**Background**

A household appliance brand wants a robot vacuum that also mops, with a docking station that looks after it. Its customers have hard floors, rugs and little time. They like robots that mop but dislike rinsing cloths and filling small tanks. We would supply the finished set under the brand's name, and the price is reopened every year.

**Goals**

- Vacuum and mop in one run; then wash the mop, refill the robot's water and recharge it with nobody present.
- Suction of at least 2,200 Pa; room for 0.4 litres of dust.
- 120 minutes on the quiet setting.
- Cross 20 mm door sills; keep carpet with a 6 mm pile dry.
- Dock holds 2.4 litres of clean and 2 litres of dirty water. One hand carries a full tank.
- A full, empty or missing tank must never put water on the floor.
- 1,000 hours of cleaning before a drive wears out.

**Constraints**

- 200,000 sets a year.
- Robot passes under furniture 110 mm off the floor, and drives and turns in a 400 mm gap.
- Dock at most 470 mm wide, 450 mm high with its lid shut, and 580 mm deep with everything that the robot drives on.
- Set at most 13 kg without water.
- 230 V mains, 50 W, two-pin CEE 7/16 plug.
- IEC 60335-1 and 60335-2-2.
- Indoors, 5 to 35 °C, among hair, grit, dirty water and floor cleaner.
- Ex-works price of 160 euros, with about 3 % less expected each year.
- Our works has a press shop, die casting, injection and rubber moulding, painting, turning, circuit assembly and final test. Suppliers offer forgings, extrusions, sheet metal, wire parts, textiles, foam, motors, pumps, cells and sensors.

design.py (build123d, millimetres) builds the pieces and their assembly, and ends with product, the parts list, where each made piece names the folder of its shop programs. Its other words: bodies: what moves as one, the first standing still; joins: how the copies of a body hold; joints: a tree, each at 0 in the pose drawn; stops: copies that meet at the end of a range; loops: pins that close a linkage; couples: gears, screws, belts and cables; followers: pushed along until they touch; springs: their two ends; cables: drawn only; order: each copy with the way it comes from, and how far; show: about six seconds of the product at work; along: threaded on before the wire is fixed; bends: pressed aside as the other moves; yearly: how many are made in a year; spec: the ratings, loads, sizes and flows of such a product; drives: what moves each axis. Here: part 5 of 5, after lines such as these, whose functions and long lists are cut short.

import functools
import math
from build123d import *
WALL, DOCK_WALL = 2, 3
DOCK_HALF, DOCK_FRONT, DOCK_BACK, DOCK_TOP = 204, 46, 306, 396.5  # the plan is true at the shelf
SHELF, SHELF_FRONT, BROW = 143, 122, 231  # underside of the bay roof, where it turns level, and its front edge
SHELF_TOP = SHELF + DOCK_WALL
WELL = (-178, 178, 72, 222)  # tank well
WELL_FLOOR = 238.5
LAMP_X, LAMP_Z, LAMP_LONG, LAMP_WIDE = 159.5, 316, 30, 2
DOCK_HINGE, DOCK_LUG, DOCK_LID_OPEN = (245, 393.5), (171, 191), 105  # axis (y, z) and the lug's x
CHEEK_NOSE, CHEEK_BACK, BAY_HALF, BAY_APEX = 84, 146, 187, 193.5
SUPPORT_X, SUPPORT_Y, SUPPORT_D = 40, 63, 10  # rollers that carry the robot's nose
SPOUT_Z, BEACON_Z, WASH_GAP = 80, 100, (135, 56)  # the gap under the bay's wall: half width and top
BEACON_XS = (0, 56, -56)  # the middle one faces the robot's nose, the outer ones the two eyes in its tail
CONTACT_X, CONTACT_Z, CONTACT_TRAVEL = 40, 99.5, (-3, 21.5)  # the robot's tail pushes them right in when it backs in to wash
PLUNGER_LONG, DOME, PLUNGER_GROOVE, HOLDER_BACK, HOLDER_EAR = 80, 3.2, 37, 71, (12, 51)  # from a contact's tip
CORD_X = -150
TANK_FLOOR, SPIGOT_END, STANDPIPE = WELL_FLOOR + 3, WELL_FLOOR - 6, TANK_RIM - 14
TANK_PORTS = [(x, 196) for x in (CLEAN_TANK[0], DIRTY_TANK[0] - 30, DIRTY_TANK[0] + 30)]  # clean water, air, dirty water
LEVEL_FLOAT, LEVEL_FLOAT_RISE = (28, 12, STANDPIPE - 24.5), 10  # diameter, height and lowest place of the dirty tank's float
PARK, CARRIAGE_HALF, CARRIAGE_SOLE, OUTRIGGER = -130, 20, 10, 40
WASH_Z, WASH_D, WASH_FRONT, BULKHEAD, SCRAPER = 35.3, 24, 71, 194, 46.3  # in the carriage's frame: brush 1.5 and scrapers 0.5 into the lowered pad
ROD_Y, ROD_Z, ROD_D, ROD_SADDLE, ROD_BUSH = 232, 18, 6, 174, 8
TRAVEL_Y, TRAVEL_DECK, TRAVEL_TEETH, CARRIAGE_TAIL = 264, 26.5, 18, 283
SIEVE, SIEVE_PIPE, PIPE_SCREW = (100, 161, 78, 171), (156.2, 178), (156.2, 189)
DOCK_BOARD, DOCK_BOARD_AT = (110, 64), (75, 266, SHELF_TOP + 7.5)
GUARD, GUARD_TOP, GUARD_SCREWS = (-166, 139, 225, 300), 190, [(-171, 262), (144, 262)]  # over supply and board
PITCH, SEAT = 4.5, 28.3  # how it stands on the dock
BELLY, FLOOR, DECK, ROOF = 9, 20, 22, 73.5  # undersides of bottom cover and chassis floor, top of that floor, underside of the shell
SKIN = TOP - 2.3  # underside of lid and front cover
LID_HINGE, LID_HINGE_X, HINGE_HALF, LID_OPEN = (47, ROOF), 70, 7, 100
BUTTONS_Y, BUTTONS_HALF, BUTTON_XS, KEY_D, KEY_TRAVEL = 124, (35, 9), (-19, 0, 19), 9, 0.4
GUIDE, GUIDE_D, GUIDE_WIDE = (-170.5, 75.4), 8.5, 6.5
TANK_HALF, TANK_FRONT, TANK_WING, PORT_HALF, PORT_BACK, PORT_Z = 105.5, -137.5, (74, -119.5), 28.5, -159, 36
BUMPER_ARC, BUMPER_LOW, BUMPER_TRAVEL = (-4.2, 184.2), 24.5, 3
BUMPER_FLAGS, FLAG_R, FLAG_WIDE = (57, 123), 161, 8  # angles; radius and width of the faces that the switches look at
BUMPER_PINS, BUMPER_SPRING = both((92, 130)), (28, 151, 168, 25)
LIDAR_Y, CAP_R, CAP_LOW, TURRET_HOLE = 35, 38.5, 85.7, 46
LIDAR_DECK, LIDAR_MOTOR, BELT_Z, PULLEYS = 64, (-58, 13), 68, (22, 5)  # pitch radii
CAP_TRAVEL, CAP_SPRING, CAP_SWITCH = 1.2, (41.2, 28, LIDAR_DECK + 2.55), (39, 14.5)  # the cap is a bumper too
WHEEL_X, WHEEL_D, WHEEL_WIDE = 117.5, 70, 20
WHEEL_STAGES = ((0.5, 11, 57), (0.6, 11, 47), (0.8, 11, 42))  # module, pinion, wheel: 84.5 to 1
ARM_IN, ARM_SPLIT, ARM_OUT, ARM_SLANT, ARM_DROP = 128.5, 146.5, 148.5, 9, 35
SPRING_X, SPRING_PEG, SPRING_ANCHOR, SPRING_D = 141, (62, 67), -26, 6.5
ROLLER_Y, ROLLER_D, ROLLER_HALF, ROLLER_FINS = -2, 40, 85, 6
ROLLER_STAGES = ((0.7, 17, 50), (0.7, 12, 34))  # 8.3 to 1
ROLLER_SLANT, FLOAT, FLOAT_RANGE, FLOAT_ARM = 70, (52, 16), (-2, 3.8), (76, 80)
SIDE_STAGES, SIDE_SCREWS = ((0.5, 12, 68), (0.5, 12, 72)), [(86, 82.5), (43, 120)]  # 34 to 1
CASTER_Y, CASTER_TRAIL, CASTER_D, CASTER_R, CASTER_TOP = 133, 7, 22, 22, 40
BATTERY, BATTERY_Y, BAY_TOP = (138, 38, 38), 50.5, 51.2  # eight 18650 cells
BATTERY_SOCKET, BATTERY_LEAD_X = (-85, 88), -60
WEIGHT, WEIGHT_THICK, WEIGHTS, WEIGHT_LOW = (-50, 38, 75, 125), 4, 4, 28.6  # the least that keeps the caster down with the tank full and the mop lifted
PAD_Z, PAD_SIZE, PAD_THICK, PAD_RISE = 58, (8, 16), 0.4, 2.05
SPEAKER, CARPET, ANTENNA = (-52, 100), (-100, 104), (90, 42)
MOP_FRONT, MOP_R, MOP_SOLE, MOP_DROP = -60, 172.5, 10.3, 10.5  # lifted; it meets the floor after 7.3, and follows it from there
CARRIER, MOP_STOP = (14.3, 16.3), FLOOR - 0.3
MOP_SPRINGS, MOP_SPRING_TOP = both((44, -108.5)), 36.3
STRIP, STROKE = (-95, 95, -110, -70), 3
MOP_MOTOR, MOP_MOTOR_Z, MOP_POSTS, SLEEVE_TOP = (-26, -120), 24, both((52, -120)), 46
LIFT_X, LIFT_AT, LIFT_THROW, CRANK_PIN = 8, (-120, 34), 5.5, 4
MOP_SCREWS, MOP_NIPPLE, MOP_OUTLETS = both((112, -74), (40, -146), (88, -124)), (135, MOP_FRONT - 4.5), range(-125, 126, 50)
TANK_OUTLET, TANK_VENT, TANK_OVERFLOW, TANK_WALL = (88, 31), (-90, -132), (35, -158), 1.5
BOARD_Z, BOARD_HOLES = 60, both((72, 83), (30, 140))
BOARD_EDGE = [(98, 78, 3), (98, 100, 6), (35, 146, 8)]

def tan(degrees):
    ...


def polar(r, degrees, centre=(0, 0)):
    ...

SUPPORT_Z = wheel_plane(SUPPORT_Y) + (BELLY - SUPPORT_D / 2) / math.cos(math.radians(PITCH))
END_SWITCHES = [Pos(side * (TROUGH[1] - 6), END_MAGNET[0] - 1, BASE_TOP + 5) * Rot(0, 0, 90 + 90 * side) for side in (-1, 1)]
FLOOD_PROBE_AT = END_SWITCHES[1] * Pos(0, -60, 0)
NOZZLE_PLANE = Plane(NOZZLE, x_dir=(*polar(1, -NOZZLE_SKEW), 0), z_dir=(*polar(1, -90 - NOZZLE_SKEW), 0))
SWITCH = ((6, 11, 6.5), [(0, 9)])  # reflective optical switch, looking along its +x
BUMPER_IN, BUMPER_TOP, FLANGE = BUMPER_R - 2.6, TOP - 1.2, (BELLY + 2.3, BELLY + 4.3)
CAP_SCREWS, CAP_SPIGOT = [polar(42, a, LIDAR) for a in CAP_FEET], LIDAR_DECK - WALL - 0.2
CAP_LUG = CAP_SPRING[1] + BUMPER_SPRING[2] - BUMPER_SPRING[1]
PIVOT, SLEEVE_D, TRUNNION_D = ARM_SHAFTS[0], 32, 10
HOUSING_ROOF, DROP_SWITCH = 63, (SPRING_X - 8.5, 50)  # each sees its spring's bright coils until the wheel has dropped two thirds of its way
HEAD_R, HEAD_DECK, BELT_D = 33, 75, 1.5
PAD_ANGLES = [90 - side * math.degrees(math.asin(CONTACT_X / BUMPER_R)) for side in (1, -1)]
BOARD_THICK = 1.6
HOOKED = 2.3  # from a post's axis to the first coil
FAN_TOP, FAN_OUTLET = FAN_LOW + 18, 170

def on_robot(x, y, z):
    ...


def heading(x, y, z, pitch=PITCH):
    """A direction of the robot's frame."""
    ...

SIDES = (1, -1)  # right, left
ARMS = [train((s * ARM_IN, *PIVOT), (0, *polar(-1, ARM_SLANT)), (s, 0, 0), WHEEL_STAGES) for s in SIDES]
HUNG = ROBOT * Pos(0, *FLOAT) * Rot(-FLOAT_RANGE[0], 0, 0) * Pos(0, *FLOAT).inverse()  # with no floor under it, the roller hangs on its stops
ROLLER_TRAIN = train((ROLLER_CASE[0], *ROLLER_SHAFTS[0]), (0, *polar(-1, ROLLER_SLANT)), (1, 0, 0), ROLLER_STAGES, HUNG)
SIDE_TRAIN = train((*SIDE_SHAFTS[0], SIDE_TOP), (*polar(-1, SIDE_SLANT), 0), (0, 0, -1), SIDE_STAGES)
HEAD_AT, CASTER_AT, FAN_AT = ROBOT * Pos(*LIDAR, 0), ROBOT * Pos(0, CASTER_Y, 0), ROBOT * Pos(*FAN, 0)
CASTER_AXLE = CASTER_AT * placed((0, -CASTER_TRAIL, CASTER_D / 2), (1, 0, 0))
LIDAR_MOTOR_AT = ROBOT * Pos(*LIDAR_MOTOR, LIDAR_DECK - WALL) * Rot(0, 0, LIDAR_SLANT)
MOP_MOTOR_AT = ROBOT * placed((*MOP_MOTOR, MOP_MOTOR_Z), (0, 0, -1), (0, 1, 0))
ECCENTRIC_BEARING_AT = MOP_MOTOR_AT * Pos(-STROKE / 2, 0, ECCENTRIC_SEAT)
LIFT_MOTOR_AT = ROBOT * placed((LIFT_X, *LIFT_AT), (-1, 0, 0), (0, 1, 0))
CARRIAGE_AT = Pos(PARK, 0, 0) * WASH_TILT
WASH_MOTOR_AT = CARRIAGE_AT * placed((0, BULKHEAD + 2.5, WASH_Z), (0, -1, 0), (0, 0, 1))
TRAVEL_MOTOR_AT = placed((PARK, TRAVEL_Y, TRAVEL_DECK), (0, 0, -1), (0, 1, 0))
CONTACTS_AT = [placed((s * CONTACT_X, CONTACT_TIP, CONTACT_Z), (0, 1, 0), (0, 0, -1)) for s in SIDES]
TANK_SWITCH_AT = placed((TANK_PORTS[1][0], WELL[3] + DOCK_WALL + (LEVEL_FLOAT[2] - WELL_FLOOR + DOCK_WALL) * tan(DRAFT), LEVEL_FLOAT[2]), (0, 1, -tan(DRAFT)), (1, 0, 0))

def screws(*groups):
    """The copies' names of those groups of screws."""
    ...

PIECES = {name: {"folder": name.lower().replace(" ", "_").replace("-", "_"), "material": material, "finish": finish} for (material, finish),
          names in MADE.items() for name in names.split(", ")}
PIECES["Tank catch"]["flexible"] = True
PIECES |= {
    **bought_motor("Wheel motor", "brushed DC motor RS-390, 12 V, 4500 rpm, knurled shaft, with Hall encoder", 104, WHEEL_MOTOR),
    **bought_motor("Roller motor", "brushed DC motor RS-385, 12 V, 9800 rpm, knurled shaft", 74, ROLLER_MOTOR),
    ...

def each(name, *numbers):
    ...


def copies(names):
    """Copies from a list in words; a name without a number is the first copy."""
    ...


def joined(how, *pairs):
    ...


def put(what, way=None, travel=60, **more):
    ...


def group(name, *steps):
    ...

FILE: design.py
def hinge(name, on, at, axis, moves=None, **more):
    return {"name": name, "type": "hinge", "on": on, "moves": moves or name, "at": list(at), "axis": list(axis), **more}


def slide(name, on, at, axis, travel, moves=None, **more):
    return {**hinge(name, on, at, axis, moves, **more), "type": "slide", "range": list(travel)}


def spot(place, z=0):
    return [round(v, 3) for v in (place * Pos(0, 0, z)).position]


def meshes(stages, joints, gears):
    """The couples of a gear train: each shaft, back to the motor's, follows the next one."""
    return [{"follows": joints[k], "drive": joints[k + 1], "ratio": -wheel / pinion, "between": copies(f"{gears[k]}, {gears[k + 1]}")} for k, (_, pinion, wheel) in enumerate(stages)]


X, Y, Z, MINUS_X, MINUS_Y, MINUS_Z = (1, 0, 0), (0, 1, 0), (0, 0, 1), (-1, 0, 0), (0, -1, 0), (0, 0, -1)
UP, DOWN, AHEAD, ASTERN = heading(*Z), heading(*MINUS_Z), heading(*Y), heading(*MINUS_Y)
HUNG_DOWN, HUNG_AHEAD, ROLLER_SWING, UNDOCK = heading(*MINUS_Z, PITCH - FLOAT_RANGE[0]), heading(*Y, PITCH - FLOAT_RANGE[0]), 11, 175

KEYS, CONTACTS = ("spot key", "start key", "dock key"), ("right contact", "left contact")
BODIES = {
    "dock": copies("Base"),
    "dock lid": copies("Dock lid, Lid pin-1, Lid pin-2"),
    "level float": copies("Float"), "right support": copies("Support roller-1"), "left support": copies("Support roller-2"),
    **{name: copies(f"Dock contact-{k}, E-clip-{k + 2}") for k, name in enumerate(CONTACTS, 1)},
    "carriage": copies("Carriage, Rod bush-1, Rod bush-2, Magnet-1, Magnet-2, Brush latch, Nozzle, Wash motor, Travel motor") + screws("brush latch", "wash motor", "travel motor"),
    "wash brush": copies("Wash brush, Wash motor shaft"), "wash pinion": copies("Wash pinion, Travel motor shaft"),
    "robot": copies("Chassis, Bottom cover, Upper shell, Right panel, Left panel, Front cover, Button strip, Short pin-1, Short pin-2, Bumper spring-1, Bumper spring-2, Bumper spring-3, Mop spring-1, Mop spring-2, Tank socket, Mop pump, "
                    "Water tank, Tank top, Port block, Tank catch, Refill valve, Outlet valve-1, Outlet valve-2, Vent patch, Dustbin, Bin gasket, Bin lid, Tank latch-5, Tank latch-6, Filter, "
                    "Fan duct, Duct seal, Fan seat, Blower, Battery, Battery socket, Main board, Speaker, "
                    "Carpet sensor, Antenna, Wall sensor, Right wheel housing, Left wheel housing, Wheel spring-1, Wheel spring-2, Side case, Side cover, Side motor, "
                    "Lidar base, Cap switch, Lidar bearing inner, Coupler stator, Lidar motor, Lidar belt, Lift motor, Lift clamp")
             + each("Cliff sensor", *range(1, 7)) + each("Optical switch", 1, 2, 3, 4) + each("Dock transceiver", 1, 2, 3) + each("Counterweight", *range(1, WEIGHTS + 1)) + each("Washer", 4, 5, 6)
             + screws("counterweight", "housings", "blower", "pump", "side drive", "board", "lidar", "shell",
                 "bottom", "cliff", "drop switches", "cap switch", "lift", "sensors", "side motor", "lidar motor"),
    "robot lid": copies("Robot lid, Lid hinge-1, Lid hinge-2"), "guide roller": copies("Guide roller"), **{name: each("Key", k) for k, name in enumerate(KEYS, 1)},
    "bumper": copies("Bumper, Bumper window, Bumper strip, Bumper pane-1, Bumper pane-2, Charging pad-1, Charging pad-2") + screws("bumper"),
    "turret cap": copies("Turret cap") + each("Small washer", 1, 2, 3) + screws("cap"), "impeller": copies("Impeller"),
    "caster swivel": copies("Caster fork, Caster axle, Washer-3") + screws("caster"), "caster roller": copies("Caster roller"),
    "roller float": copies("Roller housing, Roller guard, Scraper, Bellows, Roller case, Roller cover, Roller motor, Roller gear pin, Drive bearing outer, Roller bearing inner, Roller cap") + screws("roller case", "roller motor"),
    "roller rotor": copies("Roller motor shaft, Roller pinion"), "roller gear": copies("Roller gear"),
    "main roller": copies("Roller drive, Drive bearing inner, Roller core, Roller sleeve, Roller bearing outer"),
    "side rotor": copies("Side motor shaft, Side pinion"), "side gear": copies("Side gear"), "side brush": copies("Side drive, Side brush") + screws("side brush"),
    "lidar head": copies("Lidar rotor, Lidar hood, Ranger, Lidar bearing outer, Coupler rotor") + screws("ranger"), "lidar pulley": copies("Lidar pulley, Lidar motor shaft"),
    "mop lift": copies("Mop carrier, Mop plate, Mop manifold, Mop cloth, Mop motor, Mop post-1, Mop post-2, E-clip-1, E-clip-2, Lift yoke") + screws("mop", "mop motor"),
    "lift crank": copies("Lift crank, Lift motor shaft"), "mop eccentric": copies("Eccentric, Mop motor shaft, Eccentric bearing inner"),
    "eccentric ring": copies("Eccentric bearing outer"), "mop strip": copies("Mop strip, Scrub pad")}

JOINTS = [
    hinge("dock lid", "dock", (0, *DOCK_HINGE), MINUS_X, range=[0, DOCK_LID_OPEN], holds_by="hand"),
    slide("level float", "dock", (*TANK_PORTS[1], LEVEL_FLOAT[2]), Z, (0, LEVEL_FLOAT_RISE), holds_by="load"),
    *[hinge(f"{side} support", "dock", (s * SUPPORT_X, SUPPORT_Y, SUPPORT_Z), X) for side, s in (("right", 1), ("left", -1))],
    *[slide(name, "dock", spot(place, PLUNGER_GROOVE), Y, CONTACT_TRAVEL, after={"docking": -UNDOCK}) for name, place in zip(CONTACTS, CONTACTS_AT)],
    slide("carriage", "dock", (PARK, ROD_Y, ROD_Z), X, (0, -2 * PARK), after={"docking": -UNDOCK}),
    hinge("wash brush", "carriage", spot(WASH_MOTOR_AT), AHEAD), hinge("wash pinion", "carriage", spot(TRAVEL_MOTOR_AT), Z),
    slide("docking", "dock", on_robot(0, 0, 0), AHEAD, (-UNDOCK, 0), "robot", lifts_off=True, comes_out=True, holds_by=copies("Tyre, Ramp")),
    hinge("robot lid", "robot", on_robot(0, *LID_HINGE), MINUS_X, range=[0, LID_OPEN], after={"docking": -UNDOCK}, holds_by="hand"),
    hinge("guide roller", "robot", on_robot(0, *GUIDE), X),
    *[slide(name, "robot", on_robot(x, BUTTONS_Y, SKIN), UP, (-KEY_TRAVEL, 0), after={"docking": -UNDOCK}, holds_by="hand") for name, x in zip(KEYS, BUTTON_XS)],
    slide("bumper", "robot", on_robot(0, BUMPER_PINS[0][1], FLANGE[0]), AHEAD, (-BUMPER_TRAVEL, 0)),  # its vees also let it give sideways
    slide("turret cap", "robot", on_robot(*CAP_SCREWS[0], LIDAR_DECK), AHEAD, (-CAP_TRAVEL, 0)),
    hinge("impeller", "robot", spot(FAN_AT, FAN_TOP), UP),
    hinge("caster swivel", "robot", spot(CASTER_AT, CASTER_TOP - 7), UP), hinge("caster roller", "caster swivel", spot(CASTER_AXLE), X),
    hinge("roller float", "robot", on_robot(0, *FLOAT), MINUS_X, range=[0, FLOAT_RANGE[1] - FLOAT_RANGE[0]]),
    *[hinge(name, "roller float", spot(place), MINUS_X) for name, place in zip(("roller rotor", "roller gear", "main roller"), ROLLER_TRAIN)],
    *[hinge(name, "robot", spot(place), UP) for name, place in zip(("side rotor", "side gear", "side brush"), SIDE_TRAIN)],
    hinge("lidar head", "robot", spot(HEAD_AT, BELT_Z), UP), hinge("lidar pulley", "robot", spot(LIDAR_MOTOR_AT), UP),
    slide("mop lift", "robot", on_robot(*MOP_POSTS[0], DECK), UP, (-MOP_DROP, 0)), hinge("lift crank", "robot", spot(LIFT_MOTOR_AT), X),
    hinge("eccentric ring", "mop eccentric", spot(ECCENTRIC_BEARING_AT), UP),
    hinge("mop eccentric", "mop lift", spot(MOP_MOTOR_AT), UP), slide("mop strip", "mop lift", on_robot(0, STRIP[2], MOP_SOLE), X, (-STROKE / 2, STROKE / 2))]

COUPLES = [
    *meshes(ROLLER_STAGES, ("roller rotor", "roller gear", "main roller"), ("Roller pinion", "Roller gear", "Roller drive")),
    *meshes(SIDE_STAGES, ("side rotor", "side gear", "side brush"), ("Side pinion", "Side gear", "Side drive")),
    {"follows": "lidar pulley", "drive": "lidar head", "between": copies("Lidar pulley, Lidar rotor"), "belt": "Lidar belt-1"},
    {"follows": "wash pinion", "drive": "carriage", "ratio": math.degrees(2 / TRAVEL_TEETH), "between": copies("Wash pinion, Wash rack")}]


def drive(joint, by, rated, peak, speed):
    return {"joint": joint, "by": copies(by), "rated": rated, "peak": peak, "speed": speed}


DRIVES = [
    drive("main roller", "Roller motor, Roller motor shaft", 0.06, 0.15, 6800), drive("side brush", "Side motor, Side motor shaft", 0.03, 0.15, 1900),
    drive("lidar head", "Lidar motor, Lidar motor shaft", 0.002, 0.006, 1800), drive("impeller", "Blower, Impeller", 0.012, 0.02, 120000),
    drive("mop eccentric", "Mop motor, Mop motor shaft", 0.004, 0.015, 18000), drive("lift crank", "Lift motor, Lift motor shaft", 0.07, 0.15, 180),
    drive("carriage", "Travel motor, Travel motor shaft", 15, 30, 50), drive("wash brush", "Wash motor, Wash motor shaft", 0.05, 0.15, 3600)]

LATCHED = (("Clean lid", "Clean tank"), ("Dirty lid", "Dirty tank"), ("Bin lid", "Dustbin"))
JOINS = [
    *joined("snap", "Spout grommet, Liner", "Front cover, Upper shell", "Roller guard, Roller housing", "Tank catch, Upper shell",
            *[f"Tank latch-{2 * k + n}, {piece}" for k, pieces in enumerate(LATCHED) for piece in pieces for n in (1, 2)],
            "Dustbin, Chassis", *[f"Tank seat-{k}, Tower" for k in (1, 2, 3)]),
    # the welds are ultrasonic; panels, foam, feet, antenna and vent patch stick by adhesive tape
    *joined("weld", "Tank handle-1, Clean lid", "Tank handle-2, Dirty lid", "Right panel, Upper shell", "Left panel, Upper shell", "Lid hinge-1, Robot lid", "Lid hinge-2, Robot lid",
            "Bumper window, Bumper", "Mop manifold, Mop plate", "Tank top, Water tank", "Port block, Water tank", "Tank catch, Port block", "Roller case, Roller housing"),
    *joined("glue", "Right cheek, Liner", "Left cheek, Liner", "Front panel, Tower", "Right cladding, Tower", "Left cladding, Tower", "Light guide, Tower", "Clean gasket, Clean lid",
            "Dirty gasket, Dirty lid", "Bumper pane-1, Bumper", "Bumper pane-2, Bumper", "Speaker, Chassis", "Antenna, Upper shell", "Tank socket, Chassis", "Bellows, Roller housing",
            "Lamp, Light guide", *[f"Beacon-{k}, Liner" for k in (1, 2, 3)], "Tank switch, Tower", "Magnet-1, Carriage", "Magnet-2, Carriage",
            "Carpet sensor, Chassis", "Lidar hood, Lidar rotor", "Coupler stator, Lidar base", "Coupler rotor, Lidar rotor",
            "Fan seat, Fan duct", "Duct seal, Fan duct", "Fan duct, Chassis", "Bin gasket, Bin lid", "Scraper, Roller guard", "Vent patch, Tank top", "Nozzle, Carriage",
            "Battery socket, Chassis", "Charging pad-1, Bumper", "Charging pad-2, Bumper", "Roller bearing outer, Roller core", "Lidar bearing inner, Lidar base",
            "Lidar bearing outer, Lidar rotor", *[f"Foot-{k}, Base" for k in range(1, 5)]),
    *joined("glue", "Mop cloth, Mop plate", "Scrub pad, Mop strip"),  # hook tape, from which they peel off
    *joined("press", "Wash brush, Wash motor shaft"),  # a light push fit on the flat, undone by hand

    *joined("press", "Lid pin-1, Dock lid", "Lid pin-2, Dock lid", "Spout, Spout grommet", "Check valve, Clean tank", "Outlet valve-1, Water tank", "Outlet valve-2, Water tank",
            "Wash pinion, Travel motor shaft", "Short pin-1, Upper shell", "Refill valve, Port block", "Float cage, Dirty tank", "Rod bush-1, Carriage", "Rod bush-2, Carriage",
            "Caster axle, Caster fork", "Roller pinion, Roller motor shaft", "Roller gear pin, Roller case", "Roller bearing inner, Roller cap",
            "Drive bearing outer, Roller case", "Drive bearing inner, Roller drive",
            "Side pinion, Side motor shaft", "Short pin-2, Side case", "Lidar pulley, Lidar motor shaft",
            "Eccentric, Mop motor shaft", "Mop post-1, Mop carrier", "Mop post-2, Mop carrier", "Lift crank, Lift motor shaft", "Eccentric bearing inner, Eccentric"),
    *joined("overmould", "Roller sleeve, Roller core"),
    *joined("rests", "Clean tank, Tower", "Dirty tank, Tower", "Sieve, Base")]

SPRINGS = [{"copy": f"Bumper spring-{k}", "from": ["robot", on_robot(s * BUMPER_SPRING[0], BUMPER_SPRING[1], BUMPER_SPRING[3])],
            "to": ["bumper", on_robot(s * BUMPER_SPRING[0], *BUMPER_SPRING[2:])]} for k, s in enumerate(SIDES, 1)]
SPRINGS += [{"copy": f"Contact spring-{k}", "from": ["dock", spot(place, HOLDER_BACK)], "to": [name, spot(place, PLUNGER_GROOVE + 0.65)]}
            for k, (name, place) in enumerate(zip(CONTACTS, CONTACTS_AT), 1)]
SPRINGS += [{"copy": f"Mop spring-{k}", "from": ["robot", on_robot(*p, MOP_SPRING_TOP)], "to": ["mop lift", on_robot(*p, CARRIER[1])]} for k, p in enumerate(MOP_SPRINGS, 1)]
SPRINGS.append({"copy": "Bumper spring-3", "from": ["robot", on_robot(*CAP_SPRING)], "to": ["turret cap", on_robot(CAP_SPRING[0], CAP_LUG, CAP_SPRING[2])]})
STOPS, ARM_GROUPS = [{"joint": "roller float", "at": 0, "between": copies("Roller housing, Bottom cover")}], []
for k, (side, s, arm) in enumerate(zip(("right", "left"), SIDES, ARMS), 1):
    hand, out, back = side.capitalize(), (s, 0, 0), (-s, 0, 0)
    pins, bushes = each("Gear pin", 2 * k - 1, 2 * k), each("Axle bush", 2 * k - 1, 2 * k)
    shaft_names = [f"{side} {part}" for part in ("rotor", "first gear", "second gear", "wheel")]
    BODIES[f"{side} arm"] = copies(f"{hand} arm case, {hand} arm cover, Wheel motor-{k}") + pins + bushes + screws(f"{side} arm", f"{side} motor")
    BODIES |= dict(zip(shaft_names, map(copies,
        (f"Wheel motor shaft-{k}, Wheel pinion-{k}", f"First wheel gear-{k}", f"Second wheel gear-{k}", f"Axle gear-{k}, Wheel axle-{k}, Wheel hub-{k}, Tyre-{k}"))))
    JOINTS += [hinge(f"{side} arm", "robot", spot(arm[0]), X, range=[0, ARM_DROP]), *[hinge(name, f"{side} arm", spot(place), MINUS_X) for name, place in zip(shaft_names, arm)]]
    COUPLES += meshes(WHEEL_STAGES, shaft_names, [f"{gear_name}-{k}" for gear_name in ("Wheel pinion", "First wheel gear", "Second wheel gear", "Axle gear")])
    DRIVES.append(drive(f"{side} wheel", f"Wheel motor-{k}, Wheel motor shaft-{k}", 0.38, 0.92, 319))
    JOINS += joined("press", f"Wheel pinion-{k}, Wheel motor shaft-{k}", f"Axle gear-{k}, Wheel axle-{k}", f"Wheel hub-{k}, Wheel axle-{k}",
                    *[f"{part}, {hand} arm case" for part in pins + bushes])
    JOINS += joined("overmould", f"Tyre-{k}, Wheel hub-{k}")
    SPRINGS.append({"copy": f"Wheel spring-{k}", "from": ["robot", on_robot(s * SPRING_X, SPRING_ANCHOR + HOOKED, SPRING_PEG[1])],
                    "to": [f"{side} arm", on_robot(s * SPRING_X, SPRING_PEG[0] - HOOKED, SPRING_PEG[1])]})
    STOPS.append({"joint": f"{side} arm", "at": 0, "between": copies(f"{hand} arm case, {hand} wheel housing")})
    ARM_GROUPS += [
        group(f"{side} motor", put(f"Wheel motor-{k}, Wheel motor shaft-{k}"), put(f"Wheel pinion-{k}", out)),
        group(f"{side} axle", put(f"Wheel axle-{k}"), put(f"Axle gear-{k}", out)),
        group(f"{side} wheel", put(f"Wheel hub-{k}"), put(f"Tyre-{k}", out)),
        group(f"{side} arm", put(f"{hand} arm case"), put([bushes[1], *pins], out), put(bushes[:1], back), put(f"@{side} motor", back), put(screws(f"{side} motor"), out),
              put(f"First wheel gear-{k}", out),
              put(f"Second wheel gear-{k}", out), put(f"@{side} axle", out), put(f"{hand} arm cover", out), put(screws(f"{side} arm"), out), put(f"@{side} wheel", back))]

ORDER = [
    put("Base"), put(each("Foot", 1, 2, 3, 4), MINUS_Z), put("Suction pipe, End switch-1, End switch-2, Flood probe, Support roller-1, Support roller-2, Cord grip", Z, 150),
    put(screws("trough sensors", "pipe"), Z, 150),
    group("carriage", put("Carriage"), put("Rod bush-1", X), put("Rod bush-2", MINUS_X), put("Magnet-1, Magnet-2", UP), put("Wash motor, Wash motor shaft, Nozzle", UP), put(screws("wash motor"), ASTERN, 140),
          put("Wash brush", path=[heading(0, -6.8, 0), heading(0, 0, 40)]), put("Brush latch", UP), put(screws("brush latch"), UP),
          put("Travel motor, Travel motor shaft", Z), put(screws("travel motor"), MINUS_Z), put("Wash pinion", MINUS_Z), put("Guide rod", X, 380)),
    put("@carriage", Z, 150), put("Wash rack", path=[[0, 0, WALL + 0.1], [0, 6.2, 0], [0, 0, 150]]), put("Washer-1, Washer-2", Z, 150), put(screws("rack", "rod"), Z, 150),
    *[group(name, put(f"Contact holder-{k}"), put(f"Contact spring-{k}", Z), put(f"Dock contact-{k}", MINUS_Y, 90), put(f"E-clip-{k + 2}", Z)) for k, name in enumerate(CONTACTS, 1)],
    group("liner", put("Liner"), put("Hold-down", MINUS_Z, 120), *[put(f"@{name}", path=[[0, 36, 0], [0, 0, -80]]) for name in CONTACTS],
          put(screws("contacts"), MINUS_Z), put(screws("hold-down"), Z),
          put(each("Beacon", 1, 2, 3), path=[[0, 5, 0], [0, 0, -80]]), put("Spout grommet", Y), put("Spout", MINUS_Y),
          put("Right cheek", X), put("Left cheek", MINUS_X)),
    put("@liner", Z, 150), put(screws("liner"), Z, 120), put("Mains supply, Water pump, Air pump, Valve, Water probe, Dock board", Z, 120), put(screws("shelf"), Z, 120), put("Splash guard", Z),
         put(screws("splash guard"), Z),
    group("lamp", put("Light guide"), put("Lamp", Y)),
         group("tower", put("Tower"), put("@lamp", path=[[0, 3.8, 0], [0, 0, -200]]), put("Tank switch", path=[[0, 10, 0], [0, 0, -230]]),
               put(each("Tank seat", 1, 2, 3), Z, 200), put("Front panel", MINUS_Y)),
    put("@tower", Z, 150), put(screws("tower"), Z, 180),
    *[step for k, kind in enumerate(("Clean", "Dirty"), 1) for step in (
        group(f"{kind} lid", put(f"{kind} lid"), put(f"{kind} gasket", MINUS_Z), put(f"Tank handle-{k}", Z), put(f"Tank latch-{2 * k - 1}", Y), put(f"Tank latch-{2 * k}", MINUS_Y)),
        group(f"{kind} tank", put(f"{kind} tank"), put("Check valve", MINUS_Z) if k == 1 else put("Float cage, Float", Z), put(f"@{kind} lid", Z)), put(f"@{kind} tank", Z, 180))],
    put("Dock lid", Z), put("Lid pin-1", X), put("Lid pin-2", MINUS_X), put("Right cladding", X), put("Left cladding", MINUS_X), put("Ramp", MINUS_Y), put(screws("ramp"), MINUS_Z),
    put("Mains plug", Y), put("Sieve", path=[[0, 0, 32], [0, -150, 0]]),

    *ARM_GROUPS,
    group("caster", put("Caster fork"), put("Caster roller", DOWN), put("Caster axle", X)),
    group("side drive", put("Side case"), put("Short pin-2", UP), put("Side drive", UP), put("Side gear", UP)),
    group("side cover", put("Side cover"), put("Side motor, Side motor shaft", UP), put(screws("side motor"), DOWN), put("Side pinion", DOWN)),
    group("roller case", put("Roller case"), put("Drive bearing inner, Drive bearing outer, Roller gear pin", X), put("Roller motor, Roller motor shaft", MINUS_X), put(screws("roller motor"), X),
          put("Roller drive", X), put("Roller gear", X),
          put("Roller pinion", X), put("Roller cover", X), put(screws("roller case"), X)),
    group("roller bearing", put("Roller cap"), put("Roller bearing inner, Roller bearing outer", X)),
    group("roller", put("Roller core"), put("Roller sleeve", X, 180), put("@roller bearing", MINUS_X)),
    group("roller unit", put("Roller housing"), put("@roller case", X),
          put("@roller", turn={"at": spot(HUNG * Pos(ROLLER_HALF, ROLLER_Y, 11)), "axis": HUNG_AHEAD, "angle": -ROLLER_SWING},  # as its user takes it out
              path=[heading(-8, 0, -8 * tan(ROLLER_SWING), PITCH - FLOAT_RANGE[0]), [60 * v for v in HUNG_DOWN]]),
          put("Roller guard", HUNG_DOWN), put("Scraper", HUNG_DOWN), put("Bellows", heading(0, -1, 1))),
    group("lidar head", put("Lidar rotor"), put("Lidar bearing inner, Lidar bearing outer", DOWN), put("Coupler rotor, Coupler stator", DOWN), put("Ranger", UP),
          put(screws("ranger"), UP), put("Lidar hood", UP)),
    group("lidar", put("Lidar base"), put("Lidar motor, Lidar motor shaft", DOWN), put(screws("lidar motor"), UP), put("Lidar pulley", UP), put("@lidar head", UP),
          put("Lidar belt", in_place="wound"),  # endless, and stretched over both pulleys
          put("Cap switch, Bumper spring-3", UP), put(screws("cap switch"), UP), put("Turret cap", UP), put(each("Small washer", 1, 2, 3), DOWN), put(screws("cap"), DOWN)),
    group("eccentric", put("Eccentric"), put("Eccentric bearing inner, Eccentric bearing outer", DOWN)),
    group("mop plate", put("Mop plate"), put("Mop manifold", UP)),
    group("mop", put("Mop carrier"), put("Mop post-1, Mop post-2, Lift yoke", DOWN, 80), put("Mop motor, Mop motor shaft", UP), put(screws("mop motor"), DOWN), put("@eccentric", DOWN),
          put("Mop strip", DOWN), put("@mop plate", DOWN), put(screws("mop"), DOWN), put("Mop cloth, Scrub pad", DOWN), put("Mop spring-1, Mop spring-2", UP)),
    group("lift motor", put("Lift motor, Lift motor shaft"), put("Lift crank", MINUS_X)),
    group("shell", put("Upper shell"), put("Right panel, Left panel", DOWN, 80), put(each("Dock transceiver", 1, 2, 3) + copies("Optical switch-1, Optical switch-2, Wall sensor, Antenna"), DOWN, 80),
          put(screws("sensors"), DOWN, 80)),
    group("guide", put("Short pin-1"), put("Guide roller", X)),
    group("robot lid", put("Robot lid"), put("Lid hinge-1, Lid hinge-2", DOWN)),
    group("bumper", put("Bumper"), put("Bumper window", UP), put("Bumper pane-1, Charging pad-1, Charging pad-2", ASTERN),
          put("Bumper pane-2", MINUS_X), put("Bumper spring-1, Bumper spring-2", ASTERN)),
    group("bin lid", put("Bin lid"), put("Bin gasket", DOWN), put("Tank latch-5", AHEAD), put("Tank latch-6", ASTERN)),
    group("bin", put("Dustbin"), put("Filter", UP), put("@bin lid", UP)),
    group("duct", put("Fan duct"), put("Duct seal", X)),
    group("water tank", put("Water tank"), put("Outlet valve-2", UP), put("Tank top", UP), put("Vent patch", UP), put("Outlet valve-1", AHEAD),
          put("Port block", ASTERN), put("Refill valve", ASTERN), put("Tank catch", ASTERN)),
    group("robot", put("Chassis"), put(each("Cliff sensor", *range(1, 7)) + copies("Speaker, Carpet sensor, Tank socket, Mop pump, Battery socket"), UP),
          put("@duct", UP), put(screws("cliff", "pump"), UP),
          put("@caster", DOWN), put("Washer-3", UP), put(screws("caster"), UP), put("@roller unit", DOWN, 90),
          put("@right arm", UP, 90), put("@left arm", UP, 90), put("Right wheel housing, Left wheel housing", UP), put("Optical switch-3, Optical switch-4", UP),
          put(screws("housings", "drop switches"), UP), put("Wheel spring-1, Wheel spring-2", UP),
          put("Fan seat", UP), put("Blower, Impeller", UP), put(screws("blower"), UP),
          put("@mop", DOWN), put("E-clip-1, E-clip-2", path=[heading(0, 6, 0), heading(0, 0, 40)]), put("@lift motor", path=[heading(6, 0, 0), heading(0, 0, 60)]),
          put("Lift clamp", UP), put(screws("lift"), UP),
          put("@side drive", UP), put("@side cover", UP), put(screws("side drive"), UP),
          *[put(name, UP) for name in each("Counterweight", *range(1, WEIGHTS + 1))], put(each("Washer", 4, 5, 6), UP), put(screws("counterweight"), UP),
          put("Main board", UP), put(screws("board"), UP), put("@lidar", UP), put(screws("lidar"), UP),
          put("@bumper", UP, 90), put("@shell", UP, 90), put(screws("shell"), UP), put("@guide", UP), put("@bin", UP), put("@robot lid", UP), put(each("Key", 1, 2, 3), UP),
          put("Button strip", UP), put("Front cover", UP),
          put("Bumper strip", DOWN), put(screws("bumper"), DOWN),
          put("Battery", DOWN), put("Bottom cover", DOWN), put(screws("bottom"), DOWN), put("Side brush", DOWN), put(screws("side brush"), DOWN),
          put("@water tank", ASTERN, 80)),
    put("@robot", ASTERN, 400)]

# Rails in the robot: 14.4 V, 6 A peak, from the pack through a 7 A fuse; 5 V, 2 A, stepped down from it; 3.3 V, 0.6 A, from the 5 V. Any button stops all drives.
#   The start key or the dock's voltage turns the 5 V on, and the controller holds it; when it lets go, the pack gives some 0.1 mA.
#   wheels: a DRV8871 bridge each, 2 A peak; encoders and drop switches on the same lead | roller (2 A, with a shunt that shows a jam) and side brush (0.6 A): a low-side MOSFET each
#   blower: its own driver, 3 A, with speed and tacho lines | mop harness: a MOSFET for the vibration motor, a DRV8871 and encoder input for the lift | pump: MOSFET, 5 V
#   lidar harness: a MOSFET, 5 V, for the motor; 5 V and serial data through the coupler; 3.3 V for the cap's switch | cliff sensors: 3.3 V, one harness a side; carpet sensor: 5 V, in the left one
#   shell harness, 3.3 V: bumper switches, wall sensor, and the infrared transceivers in nose and tail, by which the robot steers in and asks the dock to wash or refill
#   charging pads: 20 V into a BQ24650 step-down charger, 16.8 V and 1.5 A, which needs no controller and stops on the pack's thermistor | loudspeaker: class D amplifier
# Rails in the dock: 230 V to the enclosed supply, which gives 20 V, 2.5 A; 3.3 V from it for controller, lamp, beacons and sensors.
#   travel and wash motors: a DRV8871 each, by the trailing lead | pumps and valve: a MOSFET each | contacts: a high-side switch, on only with a robot present
#   signals harness: end switches, flood probe and water probe | beacon harness | tower harness: lamp and tank switch
#   The water pump runs only while the tank switch feels the float at its lowest (dirty tank in, and not full), the flood probe is dry and the water probe wet.


def socket(edge, along):
    """A plug's place on the main board, along an edge of its outline: x, y and the angle that it faces."""
    side, k = edge
    (x0, y0, _), (x1, y1, _) = ((0, *BOARD_EDGE[0][1:]), *BOARD_EDGE)[k:k + 2]
    angle = math.degrees(math.atan2(y1 - y0, x1 - x0))
    x, y = polar(along, angle, (x0, y0))
    return side * x, y, 90 + side * (angle - 180)


RIGHT_REAR, RIGHT_SIDE, RIGHT_FRONT, LEFT_REAR, LEFT_SIDE, LEFT_FRONT = ((s, k) for s in SIDES for k in range(3))
SOCKETS = {"right wheel": socket(RIGHT_REAR, 87), "left wheel": socket(LEFT_REAR, 87), "roller": socket(RIGHT_REAR, 58), "battery": socket(LEFT_REAR, 58),
           "lidar": socket(LEFT_REAR, 40), "shell": socket(RIGHT_REAR, 38),
           "pump": socket(RIGHT_SIDE, 13.5), "speaker": socket(LEFT_SIDE, 13.5), "right sensors": socket(RIGHT_FRONT, 20), "side brush": socket(RIGHT_FRONT, 40),
           "pads": socket(RIGHT_FRONT, 56),
           "blower": socket(LEFT_FRONT, 13), "mop": socket(LEFT_FRONT, 32), "left sensors": socket(LEFT_FRONT, 54)}
DOCK_SOCKETS = {name: (DOCK_BOARD_AT[0] + x, DOCK_BOARD_AT[1] + row * (DOCK_BOARD[1] / 2 - 4), DOCK_BOARD_AT[2] + BOARD_THICK + 6)
                for name, x, row in (("supply", -40, -1), ("pumps", -24, -1), ("signals", -6, -1), ("contacts", 10, -1), ("carriage", 30, -1), ("tower", -15, 1), ("beacons", 2, 1))}


def cable(d, *points, finish="black rubber", body="robot"):
    """A lead or hose through points of the robot's or the dock's frame; a name between them changes the body that carries it."""
    through = []
    for point in points:
        if isinstance(point, str):
            body = point
        else:
            through.append((body, Vector(*point) if body in ("dock", "carriage", *CONTACTS) else Vector(*on_robot(*point))))
    ways = [(through[min(k + 1, len(through) - 1)][1] - through[max(k - 1, 0)][1]).normalized() for k in range(len(through))]
    return {"d": d, "finish": finish, "through": [[on, [round(v, 2) for v in at], [round(v, 3) for v in along]] for (on, at), along in zip(through, ways)]}


def lead(name, d, *points):
    x, y, facing = SOCKETS[name]
    return cable(d, (x, y, BOARD_Z + 4), (*polar(4, facing, (x, y)), BOARD_Z + 4), *points)


def dock_lead(name, d, *points):
    x, y, z = DOCK_SOCKETS[name]
    over = [(x, y - 8, z + 7), (x, GUARD[2] + 16, z + 7)] if y > DOCK_BOARD_AT[1] else [(x, y - 4, z + 3)]
    return cable(d, (x, y, z), *over, (x, GUARD[2] + 6, z - 3), (x, GUARD[2] + 4.5, SHELF_TOP + 5), (x, GUARD[2] - 1, SHELF_TOP + 3), *points, body="dock")


def hose(d, *points, body="dock"):
    return cable(d, *points, finish="clear silicone", body=body)


SHELL_TIE, TOWER_TIE = (53, 74, ROOF - 2), (40, WELL[3] + 5, 250)  # where the service loops end, and the harnesses branch
CABLES = [
    lead("battery", 3, (-60, 69, 60), (-64, 75, 55), (-66, 94, 52), (-82, 92, 44), (*BATTERY_SOCKET, 37), (*BATTERY_SOCKET, DECK + 7)),
    cable(3, (BATTERY_LEAD_X, BATTERY_Y + 18.2, 15.5), (BATTERY_LEAD_X, BATTERY_Y + 25, 15), (-68, 84, 13.5), (-79, 88, 13.2), (*BATTERY_SOCKET, DECK - 5)),
    *[each_lead for side, s in (("right", 1), ("left", -1)) for each_lead in (
        lead(f"{side} wheel", 2.5, (s * 84, 65, 66), (s * 79, 57, 62), f"{side} arm", (s * 79, PIVOT[0], 53.6)),
        lead(f"{side} wheel", 1.5, (s * 98, 64, 67), (s * 114, 52, 67.5), (s * (DROP_SWITCH[0] - SWITCH[0][0] / 2), DROP_SWITCH[1], 68)),
        lead(f"{side} sensors", 1.5, (s * 76, 132, 52), (s * 69, 133, 38), (s * 68, 133, 29)),
        lead(f"{side} sensors", 1.5, (s * 100, 112, 58), (s * 128, 90, 44), (s * 132, 82, 29)),
        lead(f"{side} sensors", 1.5, (s * 102, 104, 65), (s * 114, 83, 65), (s * 124, 66, 65), (s * 125.5, 42, 65), (s * 133.5, 31, 66), (s * 133.5, 10, 66), (s * 133.5, -36, 66),
             (s * 130, -47, 54), (s * 127, -47, 29)))],
    # the shell is plugged in while it is held over the chassis; the loops then lie under the board, and the antenna's on it
    lead("shell", 3, (36, 73.8, 58), (30, 84, 53), (10, 98, 53), (-12, 112, 53), (-6, 128, 53), (20, 126, 53), (40, 106, 53), (48, 86, 53.5), (52, 74.5, 58), SHELL_TIE),
    cable(1.5, SHELL_TIE, (52, 100, 71.5), (66, 120, 71.5), (77, 123, 68), (*polar(151, BUMPER_FLAGS[0]), 65)),
    cable(1.5, SHELL_TIE, (49, 100, 71.5), (36, 132, 71), (8, 142, 70), (0, 146, 67), (0, 150, 65)),
    cable(1.5, SHELL_TIE, (47, 100, 71.5), (33, 130, 71), (0, 138, 71), (-40, 134, 71), (-72, 122, 71), (*polar(151, BUMPER_FLAGS[1]), 65)),
    cable(1.5, SHELL_TIE, (90, 75, 72), (126, 80, 72), (148, 77, 71), (155, 56, 70), (156, 36, 65), (155.5, 29, 63)),
    *[cable(1.5, SHELL_TIE, (30, 82, 72), (-30, 82, 72), (-56, 70, 72), (-86, 60, 72), (-88, 34, 72), (-82, -30, 72), (-78, -96, 72), (-60, -110, 72), *way, (x, -120, 68), (x, TANK_FRONT + 11.2, 65))
      for x, way in zip(BEACON_XS[1:], ([(0, -114, 72), (44, -114, 72)], []))],
    lead("left sensors", 1.5, (-66, 136, 54), (-92, 112, 42), (-100, 104, 29.5)),
    cable(1.2, (42, 104, BOARD_Z + 4.8), (36, 108, 68), (8, 108, 69), (-16, 102, 69), (6, 92, 69), (46, 88, 69), (84, 70, 70), (ANTENNA[0], ANTENNA[1] + 14, ROOF - 0.8)),
    lead("speaker", 1.5, (-105, 92, 56), (-85, 95, 42), (-60, 100, 33), (-55, 100, 27)),
    lead("roller", 2, (58, 52, 59), (46, 45, 56), (41, 30, 56), (42, 15, 57), "roller float", (49, 12, 57)),
    lead("side brush", 1.5, (72, 130, 57), (66, 121, 57), (61, 114, 56)),
    lead("pads", 1.8, (60, 146, 61), (56, 156, 55), "bumper", (46, 161, 50), (*polar(172.4, PAD_ANGLES[0]), PAD_Z - 10)),
    lead("pads", 1.8, (61, 146, 59), (57, 156, 53), (44, 159, 44), (0, 165, 42), "bumper", (-32, 163, 45), (*polar(172.4, PAD_ANGLES[1]), PAD_Z - 10)),
    lead("lidar", 1.8, (-33, 72, 58), (-24, 58, 55), (-6, 40, 55), (0, 35, 60), (0, 35, 64)),
    lead("lidar", 1.5, (-33, 72, 57), (-33, 50, 55), (-39, 24, 53), (-46.5, 17, 52)),
    lead("lidar", 1.5, (-32, 72, 58), (-20, 60, 55), (10, 36, 55), (28, 6, 56), (33, 0, 62), (33, 4, 67), (33.5, 11, 67), (CAP_SWITCH[0] - 4, CAP_SWITCH[1], 66)),
    cable(1.5, (0, LIDAR_Y, HEAD_DECK - 2), (0, LIDAR_Y + 1, HEAD_DECK + 2.5), body="lidar head"),
    lead("pump", 1.5, (108, 88, 66), (118, 78, 69), (122, 62, 71), (125, 46, 70), (134, 33, 69), (134.5, 10, 69), (134.5, -38, 69), (118, -60, 63), (116, -82, 56), (118, -106, 54), (117, -109, 46), (116, -106, 42)),
    lead("blower", 2.5, (-100, 108, 67), (-106, 90, 68), (-95, 68, 70), (-90, 46, 68), (-91, 20, 68), (-94, -20, 67), (-96, -52, 66), (-100, -65, 65)),
    lead("mop", 2.5, (-90, 120, 69), (-108, 96, 70), (-88, 66, 69), (-85, 30, 68), (-86, -30, 67), (-78, -62, 66), (-77, -95, 66), (-68, -108.5, 66), (-50, -112, 65), (-36, -116, 63),
         "mop lift", (-26, -120, 55)),
    cable(2, "mop lift", (-20, -118, 55), (-17, -116, 62), "robot", (0, -111, 63), (20, -112, 56), (33, -117, 46), (36, LIFT_AT[0], 38)),
    hose(4.5, (TANK_OUTLET[0], -108.5, TANK_OUTLET[1]), (96, -107, 34), (104, -106.5, 46), (107, -104.5, 59), (114, -92, 70), (120.5, -80.5, 63.5), (121.5, -78.8, 57), body="robot"),
    hose(4.5, (110.5, -78.8, 57), (114, -76.8, 66.8), (126.5, -69.5, 71), (140, -61.6, 66), (143.5, -59.5, 55), (138.5, -62.5, 42), "mop lift", (*MOP_NIPPLE, DECK + 10), (*MOP_NIPPLE, DECK + 8), body="robot"),

    cable(5, (-112, DOCK_BACK + 40, 6.85), (-150, DOCK_BACK + 44, 20), (CORD_X, DOCK_BACK + 42, 100), (CORD_X, DOCK_BACK + 30, SHELF - 7),
          *[(CORD_X, DOCK_BACK + y, SHELF - 4.5) for y in (18, 12, -4, -9)], (-160, 272, 128), (-182, 246, 128), (-185, 240, 145), (-178, 241, 152), (-166, 246, 149.5), (-158, 250, 151), (-150, 254, 160), body="dock"),
    cable(3, (-40, 250, 170), (0, 246, 172), (30, 240, 168), DOCK_SOCKETS["supply"], body="dock"),
    dock_lead("pumps", 2, (60, 190, 151), (70, 140, 156), (86, 136, 165), (90, 143, 167)),
    dock_lead("pumps", 2, (20, 196, 151), (-25, 170, 154), (-45, 166, 160), (-45, 172, 163)),
    dock_lead("pumps", 2, (20, 178, 151), (-40, 136, 152), (-72, 131, 154), (-104, 135, 165), (-110, 143, 167)),
    # the tower's lead ends in a plug, and like its hoses it has a loop that lies on the splash guard: they are connected while the tower hangs over the liner
    dock_lead("tower", 2.5, (62, 215, 156), (68, 213, 180), (74, 232, 196), (92, 270, 194), (76, 294, 194), (52, 286, 196), (46, 258, 210), (41, 233, 230), TOWER_TIE),
    cable(1.5, TOWER_TIE, (48, 229, 300), (TANK_PORTS[1][0], 229, 334), spot(TANK_SWITCH_AT * Pos(0, 5, 2)), body="dock"),
    cable(1.5, TOWER_TIE, (110, 229, 272), (182, 230, 290), (191, 190, 296), (191, 100, 302), (186, 62, 310), (168, 64, 314), (LAMP_X, 64, LAMP_Z), body="dock"),
    *[dock_lead("beacons", 1.5, (20, 216, 152), (5, 215, 146), (x / 6 + 2, 210, 132), (x * 0.65, 202, 120), (x, 200.5, 113), (x, BAY_APEX + 6.5, BEACON_Z + 7)) for x in BEACON_XS],
    dock_lead("signals", 1.5, (120, 220, 152), (135, 220.5, 147), (142, 224, 120), (155, 212, 76), spot(END_SWITCHES[1], 2)),
    dock_lead("signals", 1.5, (120, 221.5, 152), (137, 222, 147), (146, 232, 120), (157, 256, 76), spot(FLOOD_PROBE_AT, 2)),
    dock_lead("signals", 1.5, (20, 219, 152), (-2, 219, 146), (-20, 230, 130), (-70, 232, 122), (-150, 214, 110), (-157, 205, 66), spot(END_SWITCHES[0], 2)),
    dock_lead("signals", 1.5, (24, 188, 151), (-30, 152, 152), (-52, 144, 158), (-62, 144, 161)),
    *[dock_lead("contacts", 1.8, (20, 212, 152), (s * 4, 211, 146), (s * 14, 222, 130), (s * 30, 262, 130), (s * CONTACT_X, 272, 114),
                name, spot(place, PLUNGER_LONG + 10), spot(place, PLUNGER_LONG)) for s, name, place in zip(SIDES, CONTACTS, CONTACTS_AT)],
    dock_lead("carriage", 3, (30, 221, 152), (5, 220, 146), (6, 240, 122), (20, 286, 112), (-40, 291, 106), "carriage", (PARK + 20, 286, 92), (PARK, TRAVEL_Y, TRAVEL_DECK + 60)),
    cable(2, (PARK + 3, TRAVEL_Y - 4, TRAVEL_DECK + 60), (PARK - 2, 250, 94), (PARK - 2, 245, 76),
        (PARK, 248, 54), spot(CARRIAGE_AT * Pos(0, BULKHEAD + 54.5, WASH_Z + 8.5)), body="carriage"),
    hose(6, (*TANK_PORTS[0], WELL_FLOOR - 22), (-93, 199, 204), (-102, 224, 196), (-120, 262, 194), (-92, 288, 194), (-64, 262, 194), (-64, 215, 198), (-68, 172, 198), (-68, 161, 184), (-68, 161, 172)),
    hose(6, (-68, 143, 172), (-71, 144, 188), (-86, 166, 200), (-100, 188, 200), (-102.5, 195, 188)),
    hose(6, (-117.5, 195, 188), (-117, 191, 202), (-100, 178, 212), (-70, 180, 211), (-48, 188, 196), (-45, 190, 180)),
    hose(6, (-45, 178, 180), (-38, 182, 194), (-14, 204, 186), (-4, 212, 150), (-6, 222, 120), (-4, 228, 92), (0, 219, SPOUT_Z + 1), (0, BAY_APEX + 15, SPOUT_Z)),
    hose(6, (-45, 202, 180), (-38, 205, 192), (-14, 214, 180), (-3, 219, 146), (-12, 236, 112), (16, 240, 76), (-40, 238, 66), (-80, 236, 56), "carriage",
         *[spot(CARRIAGE_AT * NOZZLE_PLANE.location, z) for z in (-26, -11)]),
    hose(6, (*TANK_PORTS[1], WELL_FLOOR - 22), (54, 199, 204), (44, 224, 196), (28, 266, 194), (0, 288, 194), (-22, 260, 194), (2, 222, 200), (48, 180, 206), (78, 188, 202), (82.5, 195, 188)),
    hose(11, (*TANK_PORTS[2], WELL_FLOOR - 22), (115, 201, 203), (116, 228, 197), (118, 266, 197), (146, 290, 196), (174, 268, 190), (166, 234, 180), (145, 215, 164), (141, 213, 143),
         (146, 204, 100), (154, 182, 60), (*SIEVE_PIPE, 30))]

ROLL = math.degrees(UNDOCK / (WHEEL_D / 2))
product = {
    "name": "Robot vacuum and mop with wash-and-refill dock",
    "yearly": 200000,
    "pieces": PIECES,
    "bodies": BODIES,
    "joins": JOINS,
    "joints": JOINTS,
    "stops": STOPS,
    "couples": COUPLES,
    "loops": [{"between": ["mop strip", "eccentric ring"], "type": "slot", "at": on_robot(MOP_MOTOR[0], MOP_MOTOR[1] - STROKE / 2, CARRIER[1]), "axis": UP, "along": AHEAD}],
    "followers": [{"joint": f"{side} arm", "between": copies(f"Tyre-{k}, Ramp"), "toward": 1} for k, side in enumerate(("right", "left"), 1)]
                 + [{"joint": name, "between": copies(f"Dock contact-{k}, Charging pad-{k}"), "toward": -1} for k, name in enumerate(CONTACTS, 1)]
                 + [{"joint": "mop lift", "between": copies("Lift yoke, Lift crank"), "toward": -1}],
    "bends": [copies(f"Side brush, {name}") for name in ("Ramp", "Base", "Liner", "Support roller")],
    "springs": SPRINGS,
    "drives": DRIVES,
    "cables": CABLES,
    "order": ORDER,
    "show": [{"move": {"docking": -UNDOCK, "right wheel": -ROLL, "left wheel": -ROLL, "lidar head": 540}, "seconds": 1.6},
             {"move": {"lift crank": 180, "carriage": -2 * PARK, "wash brush": 1440, "main roller": 1080, "side brush": 720,
                 "impeller": 1440, "mop eccentric": 1080, "lidar head": 1080}, "seconds": 1.6, "steady": True},
             {"move": {"lift crank": 360, "carriage": 0, "wash brush": 2880, "main roller": 2160, "side brush": 1440, "impeller": 2880, "mop eccentric": 2160, "lidar head": 1620},
              "seconds": 1.6, "steady": True},
             {"move": {"docking": 0, "right wheel": 0, "left wheel": 0, "lidar head": 2160}, "seconds": 1.6}],
    "spec": {"grams": 11700, "volts": 230, "watts": 50,
             "flows": [{"of": "water", "bar": 0.02, "in": [*TANK_PORTS[0], TANK_FLOOR + 6], "out": [*TANK_PORTS[0], WELL_FLOOR - 20], "bore": 5},
                       {"of": "water", "bar": 0.2, "in": [*TANK_PORTS[2], WELL_FLOOR - 20], "out": [*TANK_PORTS[2], STANDPIPE - 2], "bore": 5}]}}
